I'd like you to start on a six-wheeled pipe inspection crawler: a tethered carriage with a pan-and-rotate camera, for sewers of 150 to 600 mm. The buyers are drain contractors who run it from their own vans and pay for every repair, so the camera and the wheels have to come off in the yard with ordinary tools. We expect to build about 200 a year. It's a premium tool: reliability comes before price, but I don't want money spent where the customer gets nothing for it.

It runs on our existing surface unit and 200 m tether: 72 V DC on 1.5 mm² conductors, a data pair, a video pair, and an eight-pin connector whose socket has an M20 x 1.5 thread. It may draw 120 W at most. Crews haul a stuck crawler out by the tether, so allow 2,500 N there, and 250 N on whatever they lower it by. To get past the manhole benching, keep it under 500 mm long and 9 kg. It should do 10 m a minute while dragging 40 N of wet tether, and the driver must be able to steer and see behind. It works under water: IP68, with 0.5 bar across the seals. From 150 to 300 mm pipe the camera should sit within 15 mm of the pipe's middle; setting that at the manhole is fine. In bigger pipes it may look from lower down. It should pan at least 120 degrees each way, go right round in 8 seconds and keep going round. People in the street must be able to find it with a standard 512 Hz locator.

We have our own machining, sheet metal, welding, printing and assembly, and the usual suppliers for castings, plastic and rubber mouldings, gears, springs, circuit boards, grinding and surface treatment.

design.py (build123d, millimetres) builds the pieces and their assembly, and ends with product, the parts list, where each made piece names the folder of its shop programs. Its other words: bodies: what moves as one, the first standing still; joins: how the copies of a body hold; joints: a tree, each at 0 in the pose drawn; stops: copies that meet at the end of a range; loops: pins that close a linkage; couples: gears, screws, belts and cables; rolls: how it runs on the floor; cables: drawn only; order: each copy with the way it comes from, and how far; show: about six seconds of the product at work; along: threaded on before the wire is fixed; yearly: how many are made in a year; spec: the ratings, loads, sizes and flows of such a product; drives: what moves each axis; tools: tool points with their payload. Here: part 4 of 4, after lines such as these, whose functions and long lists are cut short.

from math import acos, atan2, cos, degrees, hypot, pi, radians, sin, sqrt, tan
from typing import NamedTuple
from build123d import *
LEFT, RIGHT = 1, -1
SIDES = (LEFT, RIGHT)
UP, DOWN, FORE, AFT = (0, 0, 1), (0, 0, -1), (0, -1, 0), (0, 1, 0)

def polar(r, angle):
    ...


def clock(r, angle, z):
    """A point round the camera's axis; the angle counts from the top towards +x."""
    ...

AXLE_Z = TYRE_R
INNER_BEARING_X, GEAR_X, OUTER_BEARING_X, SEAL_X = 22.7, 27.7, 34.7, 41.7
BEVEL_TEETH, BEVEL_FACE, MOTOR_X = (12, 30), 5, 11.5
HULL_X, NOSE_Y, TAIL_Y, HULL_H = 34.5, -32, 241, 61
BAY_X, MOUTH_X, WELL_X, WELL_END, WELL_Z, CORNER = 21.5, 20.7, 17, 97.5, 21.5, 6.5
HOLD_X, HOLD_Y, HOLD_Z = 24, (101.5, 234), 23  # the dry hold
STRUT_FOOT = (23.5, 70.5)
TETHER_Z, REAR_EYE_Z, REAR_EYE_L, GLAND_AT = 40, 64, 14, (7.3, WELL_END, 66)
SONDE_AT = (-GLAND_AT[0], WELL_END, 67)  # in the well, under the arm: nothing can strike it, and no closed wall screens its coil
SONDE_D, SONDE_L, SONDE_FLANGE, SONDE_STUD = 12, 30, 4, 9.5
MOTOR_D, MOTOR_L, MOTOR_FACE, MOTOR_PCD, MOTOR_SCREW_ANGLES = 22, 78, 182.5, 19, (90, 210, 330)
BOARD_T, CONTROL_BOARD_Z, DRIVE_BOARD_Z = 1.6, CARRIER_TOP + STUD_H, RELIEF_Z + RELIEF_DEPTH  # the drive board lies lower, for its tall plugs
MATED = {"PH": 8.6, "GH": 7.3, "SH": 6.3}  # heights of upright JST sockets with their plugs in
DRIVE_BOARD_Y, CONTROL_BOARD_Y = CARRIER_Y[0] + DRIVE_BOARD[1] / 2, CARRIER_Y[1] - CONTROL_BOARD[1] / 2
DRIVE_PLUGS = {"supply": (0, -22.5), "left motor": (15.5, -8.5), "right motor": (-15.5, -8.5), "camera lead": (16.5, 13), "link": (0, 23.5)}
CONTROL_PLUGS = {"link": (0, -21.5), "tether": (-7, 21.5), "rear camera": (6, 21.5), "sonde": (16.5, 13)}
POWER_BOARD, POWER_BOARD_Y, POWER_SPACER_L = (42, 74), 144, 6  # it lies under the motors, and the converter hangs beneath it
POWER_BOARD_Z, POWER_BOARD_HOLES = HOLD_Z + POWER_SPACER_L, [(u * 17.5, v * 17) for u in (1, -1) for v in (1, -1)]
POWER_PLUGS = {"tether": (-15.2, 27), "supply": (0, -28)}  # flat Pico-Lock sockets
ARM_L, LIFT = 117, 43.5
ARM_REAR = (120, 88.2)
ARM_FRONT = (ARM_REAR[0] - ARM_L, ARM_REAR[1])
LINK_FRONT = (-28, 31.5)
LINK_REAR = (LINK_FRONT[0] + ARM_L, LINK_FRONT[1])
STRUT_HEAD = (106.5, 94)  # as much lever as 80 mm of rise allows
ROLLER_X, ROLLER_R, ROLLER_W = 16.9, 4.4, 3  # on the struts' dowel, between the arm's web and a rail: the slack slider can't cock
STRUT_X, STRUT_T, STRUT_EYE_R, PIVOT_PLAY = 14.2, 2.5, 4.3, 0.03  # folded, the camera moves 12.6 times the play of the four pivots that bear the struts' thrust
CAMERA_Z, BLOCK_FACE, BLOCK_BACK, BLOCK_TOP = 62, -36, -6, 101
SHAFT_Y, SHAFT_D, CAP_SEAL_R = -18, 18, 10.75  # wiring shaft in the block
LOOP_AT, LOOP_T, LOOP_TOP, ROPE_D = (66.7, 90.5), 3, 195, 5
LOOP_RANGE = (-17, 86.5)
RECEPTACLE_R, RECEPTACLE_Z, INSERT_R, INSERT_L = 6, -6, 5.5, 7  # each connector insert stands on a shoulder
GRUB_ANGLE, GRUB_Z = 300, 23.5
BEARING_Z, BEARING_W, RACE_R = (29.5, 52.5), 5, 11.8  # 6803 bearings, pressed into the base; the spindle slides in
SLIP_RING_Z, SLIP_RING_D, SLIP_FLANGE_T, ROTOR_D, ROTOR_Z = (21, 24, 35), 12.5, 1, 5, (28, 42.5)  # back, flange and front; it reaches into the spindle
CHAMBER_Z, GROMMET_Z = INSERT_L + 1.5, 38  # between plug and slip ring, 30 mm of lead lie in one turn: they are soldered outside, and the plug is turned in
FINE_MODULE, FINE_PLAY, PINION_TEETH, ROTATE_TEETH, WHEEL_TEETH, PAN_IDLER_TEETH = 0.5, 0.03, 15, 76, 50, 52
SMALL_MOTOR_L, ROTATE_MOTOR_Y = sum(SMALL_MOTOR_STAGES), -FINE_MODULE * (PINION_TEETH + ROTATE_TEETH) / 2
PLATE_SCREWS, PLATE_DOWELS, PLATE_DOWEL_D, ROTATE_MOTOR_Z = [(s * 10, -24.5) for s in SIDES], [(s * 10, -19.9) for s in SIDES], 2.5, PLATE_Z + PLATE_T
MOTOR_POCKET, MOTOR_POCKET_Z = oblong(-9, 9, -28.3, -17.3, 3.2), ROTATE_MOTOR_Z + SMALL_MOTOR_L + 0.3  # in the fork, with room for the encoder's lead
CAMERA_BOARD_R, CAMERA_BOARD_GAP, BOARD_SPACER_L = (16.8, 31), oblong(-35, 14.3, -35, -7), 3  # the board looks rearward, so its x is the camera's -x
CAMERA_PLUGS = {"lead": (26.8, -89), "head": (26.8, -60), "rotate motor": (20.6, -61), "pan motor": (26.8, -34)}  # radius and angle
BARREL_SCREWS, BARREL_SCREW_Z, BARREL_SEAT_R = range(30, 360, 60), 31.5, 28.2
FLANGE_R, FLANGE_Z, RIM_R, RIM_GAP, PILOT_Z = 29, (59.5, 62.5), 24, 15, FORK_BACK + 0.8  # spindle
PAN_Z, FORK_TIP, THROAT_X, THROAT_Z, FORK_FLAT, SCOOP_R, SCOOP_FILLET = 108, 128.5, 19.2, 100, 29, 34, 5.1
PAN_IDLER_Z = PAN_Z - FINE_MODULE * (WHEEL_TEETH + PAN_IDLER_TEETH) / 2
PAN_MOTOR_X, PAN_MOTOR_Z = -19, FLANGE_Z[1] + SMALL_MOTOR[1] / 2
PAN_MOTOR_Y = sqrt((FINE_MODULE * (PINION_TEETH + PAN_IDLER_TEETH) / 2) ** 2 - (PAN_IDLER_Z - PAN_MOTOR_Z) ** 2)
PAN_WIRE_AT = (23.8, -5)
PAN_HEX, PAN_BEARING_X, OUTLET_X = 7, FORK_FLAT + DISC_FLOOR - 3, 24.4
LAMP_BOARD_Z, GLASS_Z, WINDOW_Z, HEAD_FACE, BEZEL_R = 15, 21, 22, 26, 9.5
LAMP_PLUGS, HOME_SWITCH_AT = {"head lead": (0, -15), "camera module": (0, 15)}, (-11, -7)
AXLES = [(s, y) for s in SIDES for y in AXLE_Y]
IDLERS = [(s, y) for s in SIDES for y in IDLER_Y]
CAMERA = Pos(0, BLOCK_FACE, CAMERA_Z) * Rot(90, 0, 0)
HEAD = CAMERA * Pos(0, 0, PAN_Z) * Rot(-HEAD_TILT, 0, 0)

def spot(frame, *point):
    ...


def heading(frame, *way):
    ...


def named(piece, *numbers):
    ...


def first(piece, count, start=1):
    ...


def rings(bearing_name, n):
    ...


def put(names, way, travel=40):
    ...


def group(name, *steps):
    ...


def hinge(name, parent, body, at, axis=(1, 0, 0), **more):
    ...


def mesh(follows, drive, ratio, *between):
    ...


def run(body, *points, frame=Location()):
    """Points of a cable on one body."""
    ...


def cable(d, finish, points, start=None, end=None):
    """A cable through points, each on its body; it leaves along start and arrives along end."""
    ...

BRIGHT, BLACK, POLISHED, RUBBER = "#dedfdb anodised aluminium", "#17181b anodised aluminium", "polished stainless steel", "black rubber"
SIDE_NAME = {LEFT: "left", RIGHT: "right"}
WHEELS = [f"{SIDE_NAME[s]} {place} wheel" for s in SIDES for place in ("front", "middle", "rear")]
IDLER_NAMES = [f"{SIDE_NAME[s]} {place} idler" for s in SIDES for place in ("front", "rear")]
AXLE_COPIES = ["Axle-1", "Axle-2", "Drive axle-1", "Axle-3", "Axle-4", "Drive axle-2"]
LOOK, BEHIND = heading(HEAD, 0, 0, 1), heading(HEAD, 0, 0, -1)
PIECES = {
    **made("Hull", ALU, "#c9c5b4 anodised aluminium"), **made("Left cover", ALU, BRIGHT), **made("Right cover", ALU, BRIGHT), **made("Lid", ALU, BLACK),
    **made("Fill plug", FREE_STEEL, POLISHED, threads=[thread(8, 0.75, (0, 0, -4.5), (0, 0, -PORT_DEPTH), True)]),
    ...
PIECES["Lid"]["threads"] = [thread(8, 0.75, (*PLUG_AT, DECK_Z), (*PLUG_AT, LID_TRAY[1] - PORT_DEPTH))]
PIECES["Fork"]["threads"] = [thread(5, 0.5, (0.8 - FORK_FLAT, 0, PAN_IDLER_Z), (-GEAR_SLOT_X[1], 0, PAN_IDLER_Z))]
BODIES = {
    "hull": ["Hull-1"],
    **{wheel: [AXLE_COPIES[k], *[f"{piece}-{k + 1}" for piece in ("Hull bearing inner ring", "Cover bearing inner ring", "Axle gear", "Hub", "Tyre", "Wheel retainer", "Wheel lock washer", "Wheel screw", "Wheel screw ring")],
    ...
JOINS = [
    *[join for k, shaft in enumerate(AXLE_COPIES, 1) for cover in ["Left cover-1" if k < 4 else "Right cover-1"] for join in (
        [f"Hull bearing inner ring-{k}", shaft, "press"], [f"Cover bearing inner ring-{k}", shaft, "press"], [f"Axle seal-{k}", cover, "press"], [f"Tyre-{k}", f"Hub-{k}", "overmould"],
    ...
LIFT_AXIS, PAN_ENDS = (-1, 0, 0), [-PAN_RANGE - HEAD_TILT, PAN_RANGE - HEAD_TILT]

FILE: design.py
JOINTS = [
    *[hinge(wheel, "hull", wheel, (s * OUTER_BEARING_X, y, AXLE_Z)) for wheel, (s, y) in zip(WHEELS, AXLES)],
    *[hinge(idler, "hull", idler, (s * (GEAR_X + 3), y, AXLE_Z)) for idler, (s, y) in zip(IDLER_NAMES, IDLERS)],
    *[hinge(f"{SIDE_NAME[s]} motor", "hull", f"{SIDE_NAME[s]} motor", (s * MOTOR_X, MOTOR_FACE, AXLE_Z), AFT) for s in SIDES],
    hinge("lift", "hull", "arm", (0, *ARM_REAR), LIFT_AXIS, range=[0, LIFT], holds_by=["Clamp plate-1", "Upper arm-1"]),  # screws at 4 N m hold 2400 N, 190 N or more on the camera; the pivot pin then bears 340 of its 800 MPa
    hinge("level", "arm", "block", (0, *ARM_FRONT), LIFT_AXIS),
    hinge("link", "hull", "link", (0, *LINK_REAR), LIFT_AXIS),
    {"name": "slider", "type": "slide", "on": "arm", "moves": "slider", "at": [0, *STRUT_HEAD], "axis": list(FORE)},
    *[hinge(f"{SIDE_NAME[s]} strut", "hull", f"{SIDE_NAME[s]} strut", (s * (STRUT_X + 1), *STRUT_FOOT)) for s in SIDES],
    *[hinge(f"{SIDE_NAME[s]} roller", "slider", f"{SIDE_NAME[s]} roller", (s * (ROLLER_X + ROLLER_W / 2), *STRUT_HEAD)) for s in SIDES],
    hinge("loop", "hull", "loop", (0, *LOOP_AT), LIFT_AXIS, range=list(LOOP_RANGE), holds_by=["Loop wave washer-1", "Loop bracket-1"]),  # the rope also bends
    hinge("rotate", "block", "fork", spot(CAMERA, 0, 0, BEARING_Z[1]), FORE),
    hinge("rotate motor", "fork", "rotate motor", spot(CAMERA, 0, ROTATE_MOTOR_Y, ROTATE_MOTOR_Z), FORE),
    hinge("pan", "fork", "head", spot(CAMERA, 0, 0, PAN_Z), LIFT_AXIS, range=PAN_ENDS),
    hinge("pan idler", "fork", "pan idler", spot(CAMERA, -23, 0, PAN_IDLER_Z), LIFT_AXIS),
    hinge("pan motor", "fork", "pan motor", spot(CAMERA, PAN_MOTOR_X, PAN_MOTOR_Y, PAN_MOTOR_Z), LIFT_AXIS),
]

COUPLES = [
    *[couple for k, s in enumerate(SIDES) for (front, middle, rear), (fore, aft) in [(WHEELS[3 * k:3 * k + 3], IDLER_NAMES[2 * k:2 * k + 2])] for couple in (
        mesh(f"{SIDE_NAME[s]} motor", rear, s * BEVEL_TEETH[1] / BEVEL_TEETH[0], f"Bevel pinion-{k + 1}", f"Bevel wheel-{k + 1}"),
        mesh(aft, rear, -1, f"Idler gear-{2 * k + 2}", f"Axle gear-{3 * k + 3}"), mesh(middle, aft, -1, f"Axle gear-{3 * k + 2}", f"Idler gear-{2 * k + 2}"),
        mesh(fore, middle, -1, f"Idler gear-{2 * k + 1}", f"Axle gear-{3 * k + 2}"), mesh(front, fore, -1, f"Axle gear-{3 * k + 1}", f"Idler gear-{2 * k + 1}"))],
    mesh("rotate motor", "rotate", ROTATE_TEETH / PINION_TEETH, "Motor pinion-1", "Rotate gear-1"),
    mesh("pan idler", "pan", -WHEEL_TEETH / PAN_IDLER_TEETH, "Pan idler-1", "Pan gear-1"),
    mesh("pan motor", "pan idler", -PAN_IDLER_TEETH / PINION_TEETH, "Motor pinion-2", "Pan idler-1"),
]


def side_steps(k, s):
    """Gear train, cover and loop bracket of one side."""
    out, axles, idlers, cover = (s, 0, 0), range(3 * k + 1, 3 * k + 4), (2 * k + 1, 2 * k + 2), f"{SIDE_NAME[s].title()} cover"
    return [put(named("Idler pin", *idlers), out), {"put": [f"Bevel wheel-{k + 1}"], "path": [[0, 4.9, 0], [0, 0, 60]]},
            *[step for n in axles for step in (group(f"axle {n}", [AXLE_COPIES[n - 1]], put(f"Axle gear-{n}", (-s, 0, 0), 25), put(rings("Hull bearing", n), (-s, 0, 0), 20),
                                                     put(rings("Cover bearing", n), out, 30)), put(f"@axle {n}", out))],
            {"put": [f"Bevel clip-{k + 1}"], "path": [[-12 * s, 0, 0], [0, 0, 50]]}, *[step for n in idlers for step in (group(f"idler {n}", [f"Idler gear-{n}"], put(f"Idler bush-{n}", out, 15)), put(f"@idler {n}", out))],
            put(f"Loop bracket-{k + 1}", out),
            group(cover, [f"{cover}-1"], put(f"Cover seal-{k + 1}", (-s, 0, 0), 10)),
            put(f"@{cover}", out), put(first("Cover screw", 11, 11 * k + 1), out), put(named("Axle seal", *axles), out)]


def wheel_steps(n, s):  # the tyre is not pushed on but vulcanised on its hub
    out = (s, 0, 0)
    return [group(f"wheel {n}", [f"Hub-{n}"], put(f"Tyre-{n}", out, 25)), put(f"@wheel {n}", out), *[put(f"{piece}-{n}", out) for piece in ("Wheel retainer", "Wheel lock washer", "Wheel screw", "Wheel screw ring")]]


def trunnion_steps(k, s):
    out, name = (s, 0, 0), "Wire trunnion" if s == LEFT else "Drive trunnion"
    if s == LEFT:
        extra, after = [put("Wire bush-1", heading(HEAD, 0, -1, 0), 10)], []
    else:
        extra, after = [group("pan gear", ["Pan gear-1"], put("Pan stop pin-1", out, 10)), put("@pan gear", out, 20)], [put("Cover screw seal-1", out, 20)]
    return [put(f"Trunnion seal-{k}", out, 15), group(name, [f"{name}-1"], put(f"Trunnion seat seal-{k}", (-s, 0, 0), 10), *extra), put(f"@{name}", out, 25), *after,
            group(f"fork cover {k}", [f"Fork cover-{k}"], put(rings("Pan bearing", k), (-s, 0, 0), 10), put(f"Fork cover seal-{k}", (-s, 0, 0), 10)),
            put(f"@fork cover {k}", out, 20), put(first("Fork cover screw", 2, 2 * k - 1), out, 20)]


TO_LEFT, TO_RIGHT = (1, 0, 0), (-1, 0, 0)
ARM_HOOK = 6  # the arm is hooked over the rollers with its front raised so far
# The head's lead is threaded through trunnion and fork with bare contacts, and gets its housing at the camera board; the slip ring's lead is drawn out at the gap in the spindle's rim
ORDER = [
    {"put": ["Hull-1"]}, put("Lead gland-1", FORE, 140),
    group("lower link", ["Lower link-1"], put(named("Link bush", 1, 3), TO_LEFT), put(named("Link bush", 2, 4), TO_RIGHT), put("Link clevis-1", DOWN), put(["Clevis dowel-1", "Stop dowel-1"], TO_LEFT),
          put("Block foot-1", FORE), put("Foot dowel-1", TO_LEFT)),
    {"put": ["@lower link"], "path": [[0, 0, 1], [0, -140, 0]]}, put(first("Clevis screw", 2), UP, 70),
    put(["Heat pad-1", *first("Power board spacer", 4), *first("Bracket dowel", 2)], UP, 70),
    group("power", ["Power board-1"], put("Converter-1", DOWN, 15)), put("@power", UP, 70), put(first("Power board screw", 4), UP, 70),
    put("Desiccant-1", UP, 70), put("Tether socket-1", AFT),  # its lead is plugged into the power board before the motors cover it
    group("motors", ["Motor bracket-1"], put(first("Pinion bush", 2), FORE),
          *[step for k in (1, 2) for step in (group(f"pinion {k}", [f"Bevel pinion-{k}"], put(rings("Pinion bearing", k), FORE, 10)), put(f"@pinion {k}", FORE, 25),
                                              put([f"Drive motor-{k}", f"Drive motor shaft-{k}"], FORE))], put(first("Drive motor screw", 6), AFT)),
    put("@motors", UP, 70), put(first("Bracket screw", 4), UP, 70),
    *side_steps(0, LEFT), *side_steps(1, RIGHT),
    {"put": ["Sonde-1", "Sonde stud-1"], "path": [[0, -12, 0], [0, 0, 30]]}, {"put": ["Sonde nut-1"], "path": [[0, 8, 0], [0, 0, 30]]},
    put("Rear camera-1", AFT), {"put": ["Rear camera nut-1"], "path": [[0, -8, 0], [0, 0, 30]]},
    put("Board carrier-1", UP), put(first("Carrier screw", 2), UP), put("Bridge pad-1", UP), put(["Drive board-1", "Control board-1"], UP), put(first("Board screw", 8), UP),
    group("lid", ["Lid-1"], put("Fill valve-1", DOWN, 15), put("Lid seal-1", DOWN, 10), put("Pivot bush-1", TO_LEFT), put("Pivot bush-2", TO_RIGHT)),
    put("@lid", UP), put(first("Lid screw", 10), UP), group("fill plug", ["Fill plug-1"], put("Plug seal-1", DOWN, 10)), put("@fill plug", UP),
    *[step for k, s in enumerate(SIDES) for step in (put(f"Strut-{k + 1}", UP, 50), {"put": [f"Strut pin-{k + 1}"], "path": [[-25 * s, 0, 0], [0, 0, 50]]})],
    group("camera block", ["Camera block-1"], put("Arm bush-1", TO_LEFT), put("Arm bush-2", TO_RIGHT), put("Lead gland-2", AFT),
          group("socket", ["Camera socket-1"], put("Socket seal-1", AFT, 10), put("Camera receptacle-1", FORE, 20), put("Key pin-1", FORE, 15)), put("@socket", FORE), put(first("Socket screw", 3), FORE),
          group("cap", ["Block cap-1"], put("Cap seal-1", DOWN, 10)), put("@cap", UP), put(first("Cap screw", 2), UP)),
    put("@camera block", UP, 100), put(first("Foot screw", 2), FORE),
    put("Slider-1", UP), put(["Slider dowel-1", "Arm pin-1"], TO_LEFT, 70), put("Slider roller-1", TO_LEFT, 20), put("Slider roller-2", TO_RIGHT, 20),
    group("arm", ["Upper arm-1"], put(first("Roller rail", 2), DOWN, 15)),
    {"put": ["@arm"], "turn": {"at": [0, *STRUT_HEAD], "axis": list(LIFT_AXIS), "angle": ARM_HOOK}, "path": [[0, *polar(11, 180 - ARM_HOOK)], [0, 0, 50]]}, put("Pivot pin-1", TO_LEFT, 70),
    put(["Rear pivot screw-1", "Front pivot screw-1"], TO_LEFT), put(["Rear pivot screw-2", "Front pivot screw-2"], TO_RIGHT),
    put("Clamp plate-1", UP), put(first("Clamp washer", 2), UP), put(first("Clamp screw", 2), UP),
    put(["Left cheek-1", "Right cheek-1"], FORE), put(first("Cheek screw", 4), FORE),
    group("camera",
          ["Camera base-1"], put(rings("Spindle bearing", 2), AFT), put("Bearing spacer-1", AFT), put(rings("Spindle bearing", 1), AFT),
          put("Base seal-1", AFT), put("Rotate gear-1", FORE),
          group("fork", ["Fork-1"], put("Wear sleeve-1", AFT), put("Pan idler-1", AFT), put("Idler axle seal-1", TO_RIGHT), put("Idler axle-1", TO_RIGHT),
                group("head", ["Head front-1"], put("Glass seal-1", LOOK), put("Window glass-1", LOOK), put("Bezel-1", LOOK),
                      put("Lamp board-1", BEHIND), put("Camera module-1", BEHIND), put(first("Lamp board screw", 2), BEHIND), put(first("Lamp optic", 6), LOOK), put(first("Lamp window", 2), LOOK),
                      {"put": first("Window potting", 2), "in_place": "poured"}, group("head body", ["Head body-1"], put("Head seal-1", LOOK, 10)), put("@head body", BEHIND), put(first("Head screw", 4), BEHIND)),
                put("Home magnet-1", TO_RIGHT, 25), put("@head", FORE, 70), *trunnion_steps(1, LEFT), *trunnion_steps(2, RIGHT), put(first("Bumper", 2), FORE), put(first("Bumper sleeve", 4), FORE), put(first("Bumper screw", 4), FORE),
                group("pan drive", ["Camera motor-2", "Camera motor shaft-2"], put("Motor pinion-2", TO_RIGHT)), put("Motor pad-1", AFT), put("@pan drive", AFT),
                group("spindle", ["Spindle-1"], put("Camera desiccant-1", FORE)), put("@spindle", AFT), put(first("Spindle screw", 4), AFT),
                group("rotate drive", ["Motor plate-1"], put(first("Plate dowel", 2), FORE), put(["Camera motor-1", "Camera motor shaft-1"], FORE), put(first("Camera motor screw", 2), AFT), put("Motor pinion-1", AFT)),
                put("@rotate drive", AFT, 60), put(first("Plate screw", 2), AFT), put(first("Board spacer", 3), AFT), put("Camera board-1", AFT), put(first("Camera board screw", 3), AFT)),
          put("@fork", FORE), put("Spindle snap ring-1", AFT),
          group("neck", ["Camera neck-1"], put(["Slip ring stator-1", "Slip ring rotor-1"], FORE), put(first("Slip ring screw", 2), FORE), put("Rotor grommet-1", FORE),
                put(["Camera plug-1", "Camera valve-1"], AFT), put("Neck seal-1", FORE), put("Spigot seal-2", AFT), put("Spigot seal-1", AFT)),
          put("@neck", AFT), put(first("Neck screw", 3), AFT), group("barrel", ["Barrel-1"], put("Fork seal-1", FORE, 10)), put("@barrel", AFT, 80),
          *[put(f"Barrel screw-{k}", heading(CAMERA, *clock(1, a, 0)), 20) for k, a in enumerate(BARREL_SCREWS, 1)],
          put("Coupling ring-1", AFT), put("Neck snap ring-1", AFT)),
    put("@camera", FORE), put("Ring screw-1", UP, 20), put("Ring screw-2", DOWN, 20), put("Ring grub screw-1", heading(CAMERA, *clock(1, GRUB_ANGLE, 0)), 15),
    group("loop", ["Rope-1"], put(first("Rope terminal", 2), DOWN)), put("@loop", UP), put(first("Loop wave washer", 2), FORE, 14),
    put("Loop pin-1", TO_LEFT), put("Loop pin-2", TO_RIGHT), put(first("Loop clip", 2), UP, 12),
    *[step for n, (s, _) in enumerate(AXLES, 1) for step in wheel_steps(n, s)],
]

# Supply rails
#   72 V 5 A    from the surface unit, through its latching stop button and 5 A fuse and the tether, to the tether socket and the power board (J1, 3 A fuse); the button cuts all drives.
#               At peak the converter takes 118 W: 1.6 A on a short tether, and 2 A at 58 V after 200 m of 1.5 mm2, hot and with its contacts (6.8 ohm, which passes 190 W)
#   24 V 6.2 A  from the converter (power board J2) to the drive board (J1, seven ways: three a pole and a free one between), through its 6.3 A fuse; both drives at peak and a full 12 V rail take 4.4 A
#   12 V 1.5 A  from the drive board's step-down converter to the control board (J5), the rear camera, the sonde and, through a resetting fuse and the camera lead (J4), the camera
#   3.3 V       from a regulator on the control board and one on the camera board, for controllers, sensors and encoders
# Drivers and inputs
#   drive motors, 24 V, 1.8 A peak    a DRV8871 bridge each on the drive board (J2, J3), which brakes by shorting; their Hall encoders share the motor's cable and go on to the controller
#   camera motors, 12 V, 0.4 A peak   a DRV8871 bridge each on the camera board (J2, J3), with their Hall encoders; the board turns with the fork, so the slip ring bears only its lead (J1)
#   camera angles                     rotate: the camera board's tilt sensor against the hull's; pan: a magnetic home switch on the lamp board (camera board J4), then the encoder
#   lamps and camera module           a transistor on the camera board dims the six LEDs (J4); video runs back through slip ring and camera lead to the control board
#   data bus                          RS-485, with a TVS array at the tether's socket on the control board (J2) and one at the lead's socket on the camera board (J1)
#   rear camera, sonde                a fuse (J3) and a transistor (J4) on the control board
#   air                               hull and camera are each filled to 0.5 bar through their own valve, and each has a pressure sensor on its board
RED, GREY = "red plastic", "grey plastic"
COIL = [polar(11 - 0.6 * k, 315 + 60 * k) for k in range(10)]  # the head's wires lie round the trunnion like a clock spring
TWIST = [(3, 0, INSERT_L), (3.4, 10, CHAMBER_Z + 0.5), *[(4.7, 60 * k, CHAMBER_Z + 1 + 1.7 * k) for k in range(1, 6)], (3.6, 345, SLIP_RING_Z[0] - 1.5), (3.2, 360, SLIP_RING_Z[0])]  # radius, angle and place


def on_power(name, shift=0):
    """Where a lead leaves its flat plug, which looks to the nearer end of the board."""
    x, y = POWER_PLUGS[name]
    return x + shift, POWER_BOARD_Y + y + (6 if y > 0 else -6), POWER_BOARD_Z + BOARD_T + 1.3


def on_drive(name, series, dx=0, dy=0):
    """Where a lead leaves the top of its plug."""
    return DRIVE_PLUGS[name][0] + dx, DRIVE_PLUGS[name][1] + DRIVE_BOARD_Y + dy, DRIVE_BOARD_Z + BOARD_T + MATED[series]


def on_control(name, series, dy=0):
    return CONTROL_PLUGS[name][0], CONTROL_PLUGS[name][1] + CONTROL_BOARD_Y + dy, CONTROL_BOARD_Z + BOARD_T + MATED[series]


def on_camera_board(name, shift=0, height=4.3):
    """Where a lead leaves its plug, so many degrees from its middle, in the camera's coordinates."""
    r, angle = CAMERA_PLUGS[name]
    return clock(r, -angle - shift, FLANGE_Z[0] - BOARD_SPACER_L - BOARD_T - height)


def to_camera_board(name, x, y, shift=0, height=8):
    """From the notch in the spindle's flange to a plug."""
    return (x, y, FLANGE_Z[0]), (x, y, 52), on_camera_board(name, shift - 9, height), on_camera_board(name, shift)


def on_lamp_board(name, shift=0):
    return LAMP_PLUGS[name][0] + shift, LAMP_PLUGS[name][1], LAMP_BOARD_Z - BOARD_T - 4.3


CABLES = [
    cable(2.5, RED, run("hull", (-4, TAIL_Y - 11, TETHER_Z - 4), (-10, 223.5, 33.5), (-17.6, 218, 29.5), (-18.2, 208, 25.5), (-18.2, 197, 26), (-17.3, 186, 31.5), on_power("tether")), FORE, FORE),
    # The supply lead has three wires a pole, side by side; it rises between the motors' encoders
    *[cable(1.3, finish, run("hull", on_power("supply", 3 * s), (2.6 * s, 107, 33.2), (1.6 * s, 106, 37), (1.6 * s, 106.5, 52), (2.2 * s, 108.6, 61), (2.6 * s, 109.2, 70.2), (3.6 * s, 113.2, 74.2),
                             on_drive("supply", "PH", 4 * s, 1.7)), FORE, DOWN) for finish, s in ((RED, RIGHT), (RUBBER, LEFT))],
    *[cable(2, RUBBER, run("hull", (s * 17, 110, 50.8), (s * 22.3, 110, 56), (s * 22.4, 112, 63), (s * 19, 115.5, 70.5), (s * 16.3, 119.5, 75.2), (s * 16, 124, 76.3), (s * 16.5, 128, 74.2),
                           on_drive(f"{SIDE_NAME[s]} motor", "PH", 1.7 * s)), end=DOWN) for s in SIDES],
    cable(0.8, GREY, run("hull", on_drive("link", "SH"), (0, 161.5, 72.5), (0, 167.5, 78.5), on_control("link", "SH")), UP, DOWN),  # 15 wires side by side, none crossed: pin 1 meets pin 15
    cable(2, GREY, run("hull", (-4, TAIL_Y - 11, TETHER_Z + 4), (-8, 224.5, 52), (-8, 224.5, 74), (-7.5, 220.5, 78.4), on_control("tether", "GH")), FORE, DOWN),
    cable(1.5, GREY, run("hull", (0, TAIL_Y - REAR_EYE_L, REAR_EYE_Z), (1, 223.5, 67.5), (3, 224.5, 74), (4.5, 220.5, 78.4), on_control("rear camera", "GH")), FORE, DOWN),
    *[cable(1, finish, run("hull", (SONDE_AT[0] + u, WELL_END + SONDE_STUD, SONDE_AT[2]), (u - 10.5, 113, 67.5), (u - 11.5, 125, 69), (u - 12, 165, 71), (u - 12, 185, 71.5), (0, 200 - u, 74),
                           (9, 207 - u, 77.5), (13.5, 208 - u, 78), on_control("sonde", "GH", -u)), AFT, DOWN) for finish, u in ((RED, 0.6), (RUBBER, -0.6))],
    cable(2.5, GREY, run("hull", (GLAND_AT[0], HOLD_Y[0], GLAND_AT[2]), (8.5, 108, 66.5), (10.8, 115, 68), (11.3, 128, 72), (12.5, 142, 76.5), (15, 148.8, 74.5), on_drive("camera lead", "GH")), AFT, DOWN),
    cable(4.8, RUBBER, run("hull", (GLAND_AT[0], HOLD_Y[0], GLAND_AT[2]), (GLAND_AT[0], WELL_END - 14, GLAND_AT[2])) + run("link", (13, 46, 33))
          + run("block", (0, BLOCK_BACK + 14, CAMERA_Z), (0, BLOCK_BACK - 4, CAMERA_Z)), FORE, FORE),
    cable(3, GREY, run("block", (0, BLOCK_BACK - 4, CAMERA_Z), (0, SHAFT_Y - 2, CAMERA_Z + 1), (0, BLOCK_FACE + 7, CAMERA_Z)), FORE, FORE),
    *[cable(0.8, (RED, GREY)[k % 2], run("block", *[clock(r, a + 45 * k, z) for r, a, z in TWIST], frame=CAMERA), FORE, FORE) for k in range(8)],
    # Beyond the slip ring, the camera's eight leads of 0.8 mm lie in two bundles, and so do the head's seven of 0.5 mm; each motor has six of 0.55 mm
    *[cable(1.9, finish, run("fork", (0, v, ROTOR_Z[1]), (0, v - 1.5, 55), (4, v - 3, 63), (11, v - 6.5, 64.4), (17.5, v - 9, 64.4), (20.6, v - 9.6, 63), *to_camera_board("lead", 21.5, v - 9.8, 4 * v), frame=CAMERA), FORE)
      for finish, v in ((RED, 1), (GREY, -1))],
    cable(1.7, GREY, run("fork", (7, -20, MOTOR_POCKET_Z - 3), (7.4, -19.5, 68.5), (8, -18.8, 65.8), (11, -16, 65), (18.5, -13, 64.6), *to_camera_board("rotate motor", 21.5, -13.2, 0, 10), frame=CAMERA)),
    cable(1.7, RED, run("fork", (PAN_MOTOR_X + SMALL_MOTOR_L, 5, 65), (18, 1, 66), (20, -7, 66.2), (23, -11, 64.5), *to_camera_board("pan motor", 24.3, -12, 0, 12), frame=CAMERA)),
    *[cable(1.25, finish, run("fork", *to_camera_board("head", 26 + u, -8.6, 5 * u, 9)[::-1], *[(PAN_WIRE_AT[0] + u, PAN_WIRE_AT[1], z) for z in (68, 93)], (OUTLET_X + u, -2, 97), frame=CAMERA)
            + run("fork", *[(OUTLET_X + u, *p) for p in COIL[:5]], frame=HEAD)
            + run("head", *[(OUTLET_X + u, *p) for p in COIL[5:]], (OUTLET_X, -6, 1 + u), (OUTLET_X, -4.2, u), (OUTLET_X, -1.8, u), (21.5, -0.1, u), (13, 0.3, u), (10, -1.1, u), (8.9, -4, u), (8.9, -9, 1 + u),
                  (7, -13, 2 + u), (3 + u, -15, 4.5 + u), on_lamp_board("head lead", u), frame=HEAD)) for finish, u in ((RED, 0.65), (GREY, -0.65))],
    cable(1, GREY, run("head", on_lamp_board("camera module"), (0, 14.5, 4), (0, 10, 1), frame=HEAD)),
]

product = {
    "name": "Six-wheeled pipe inspection crawler",
    "yearly": 200,
    "pieces": PIECES,
    "bodies": BODIES,
    "joins": JOINS,
    "joints": JOINTS,
    "loops": [{"between": ["link", "block"], "at": [0, *LINK_FRONT], "axis": [1, 0, 0]},
              *[{"between": [f"{SIDE_NAME[s]} strut", "slider"], "at": [s * (STRUT_X + 1), *STRUT_HEAD], "axis": [1, 0, 0]} for s in SIDES]],
    "stops": [{"joint": "lift", "at": 0, "between": ["Camera block-1", "Hull-1"]}, {"joint": "lift", "at": LIFT, "between": ["Lower link-1", "Stop dowel-1"]},
              *[{"joint": "loop", "at": end, "between": ["Rope terminal-1", "Loop bracket-1"]} for end in LOOP_RANGE],
              *[{"joint": "pan", "at": end, "between": ["Pan stop pin-1", "Fork cover-2"]} for end in PAN_ENDS]],
    "couples": COUPLES,
    "rolls": {"along": list(FORE), "wheels": [[wheel, f"Tyre-{k}"] for k, wheel in enumerate(WHEELS, 1)], "driven_by": "left rear wheel"},  # each side has its own drive
    "drives": [*[{"joint": WHEELS[3 * k - 1], "by": [f"Drive motor-{k}", f"Drive motor shaft-{k}"], "rated": 3.4, "peak": 5, "speed": 270} for k in (1, 2)],
               {"joint": "rotate", "by": ["Camera motor-1", "Camera motor shaft-1"], "rated": 0.45, "peak": 0.6, "speed": 60},
               {"joint": "pan", "by": ["Camera motor-2", "Camera motor shaft-2"], "rated": 0.3, "peak": 0.5, "speed": 45}],
    "tools": [{"on": "Window glass-1", "at": spot(HEAD, 0, 0, GLASS_Z + 2), "payload_kg": 0}],  # the camera is the only payload
    "cables": CABLES,
    "order": ORDER,
    "show": [{"move": {"left rear wheel": 270, "right rear wheel": 270}, "seconds": 1.4, "steady": True}, {"move": {"lift": 40}, "seconds": 1.2}, {"light": True, "seconds": 0.3},
             {"move": {"pan": 83}, "seconds": 1}, {"move": {"rotate": 360}, "seconds": 2.2}, {"move": {"pan": -70, "left rear wheel": 450, "right rear wheel": 450}, "seconds": 1.4}],
    "spec": {"grams": 8000,
             "size": [135, 436, 198], "volts": 72, "watts": 120, "ip": 68,
             "loads": [{"on": "Tether socket-1", "newtons": 2500, "way": list(AFT)}, {"on": "Rope-1", "newtons": 250, "way": list(UP)}, {"in": "Hull-1", "bar": 0.5}, {"in": "Barrel-1", "bar": 0.5}]},
}
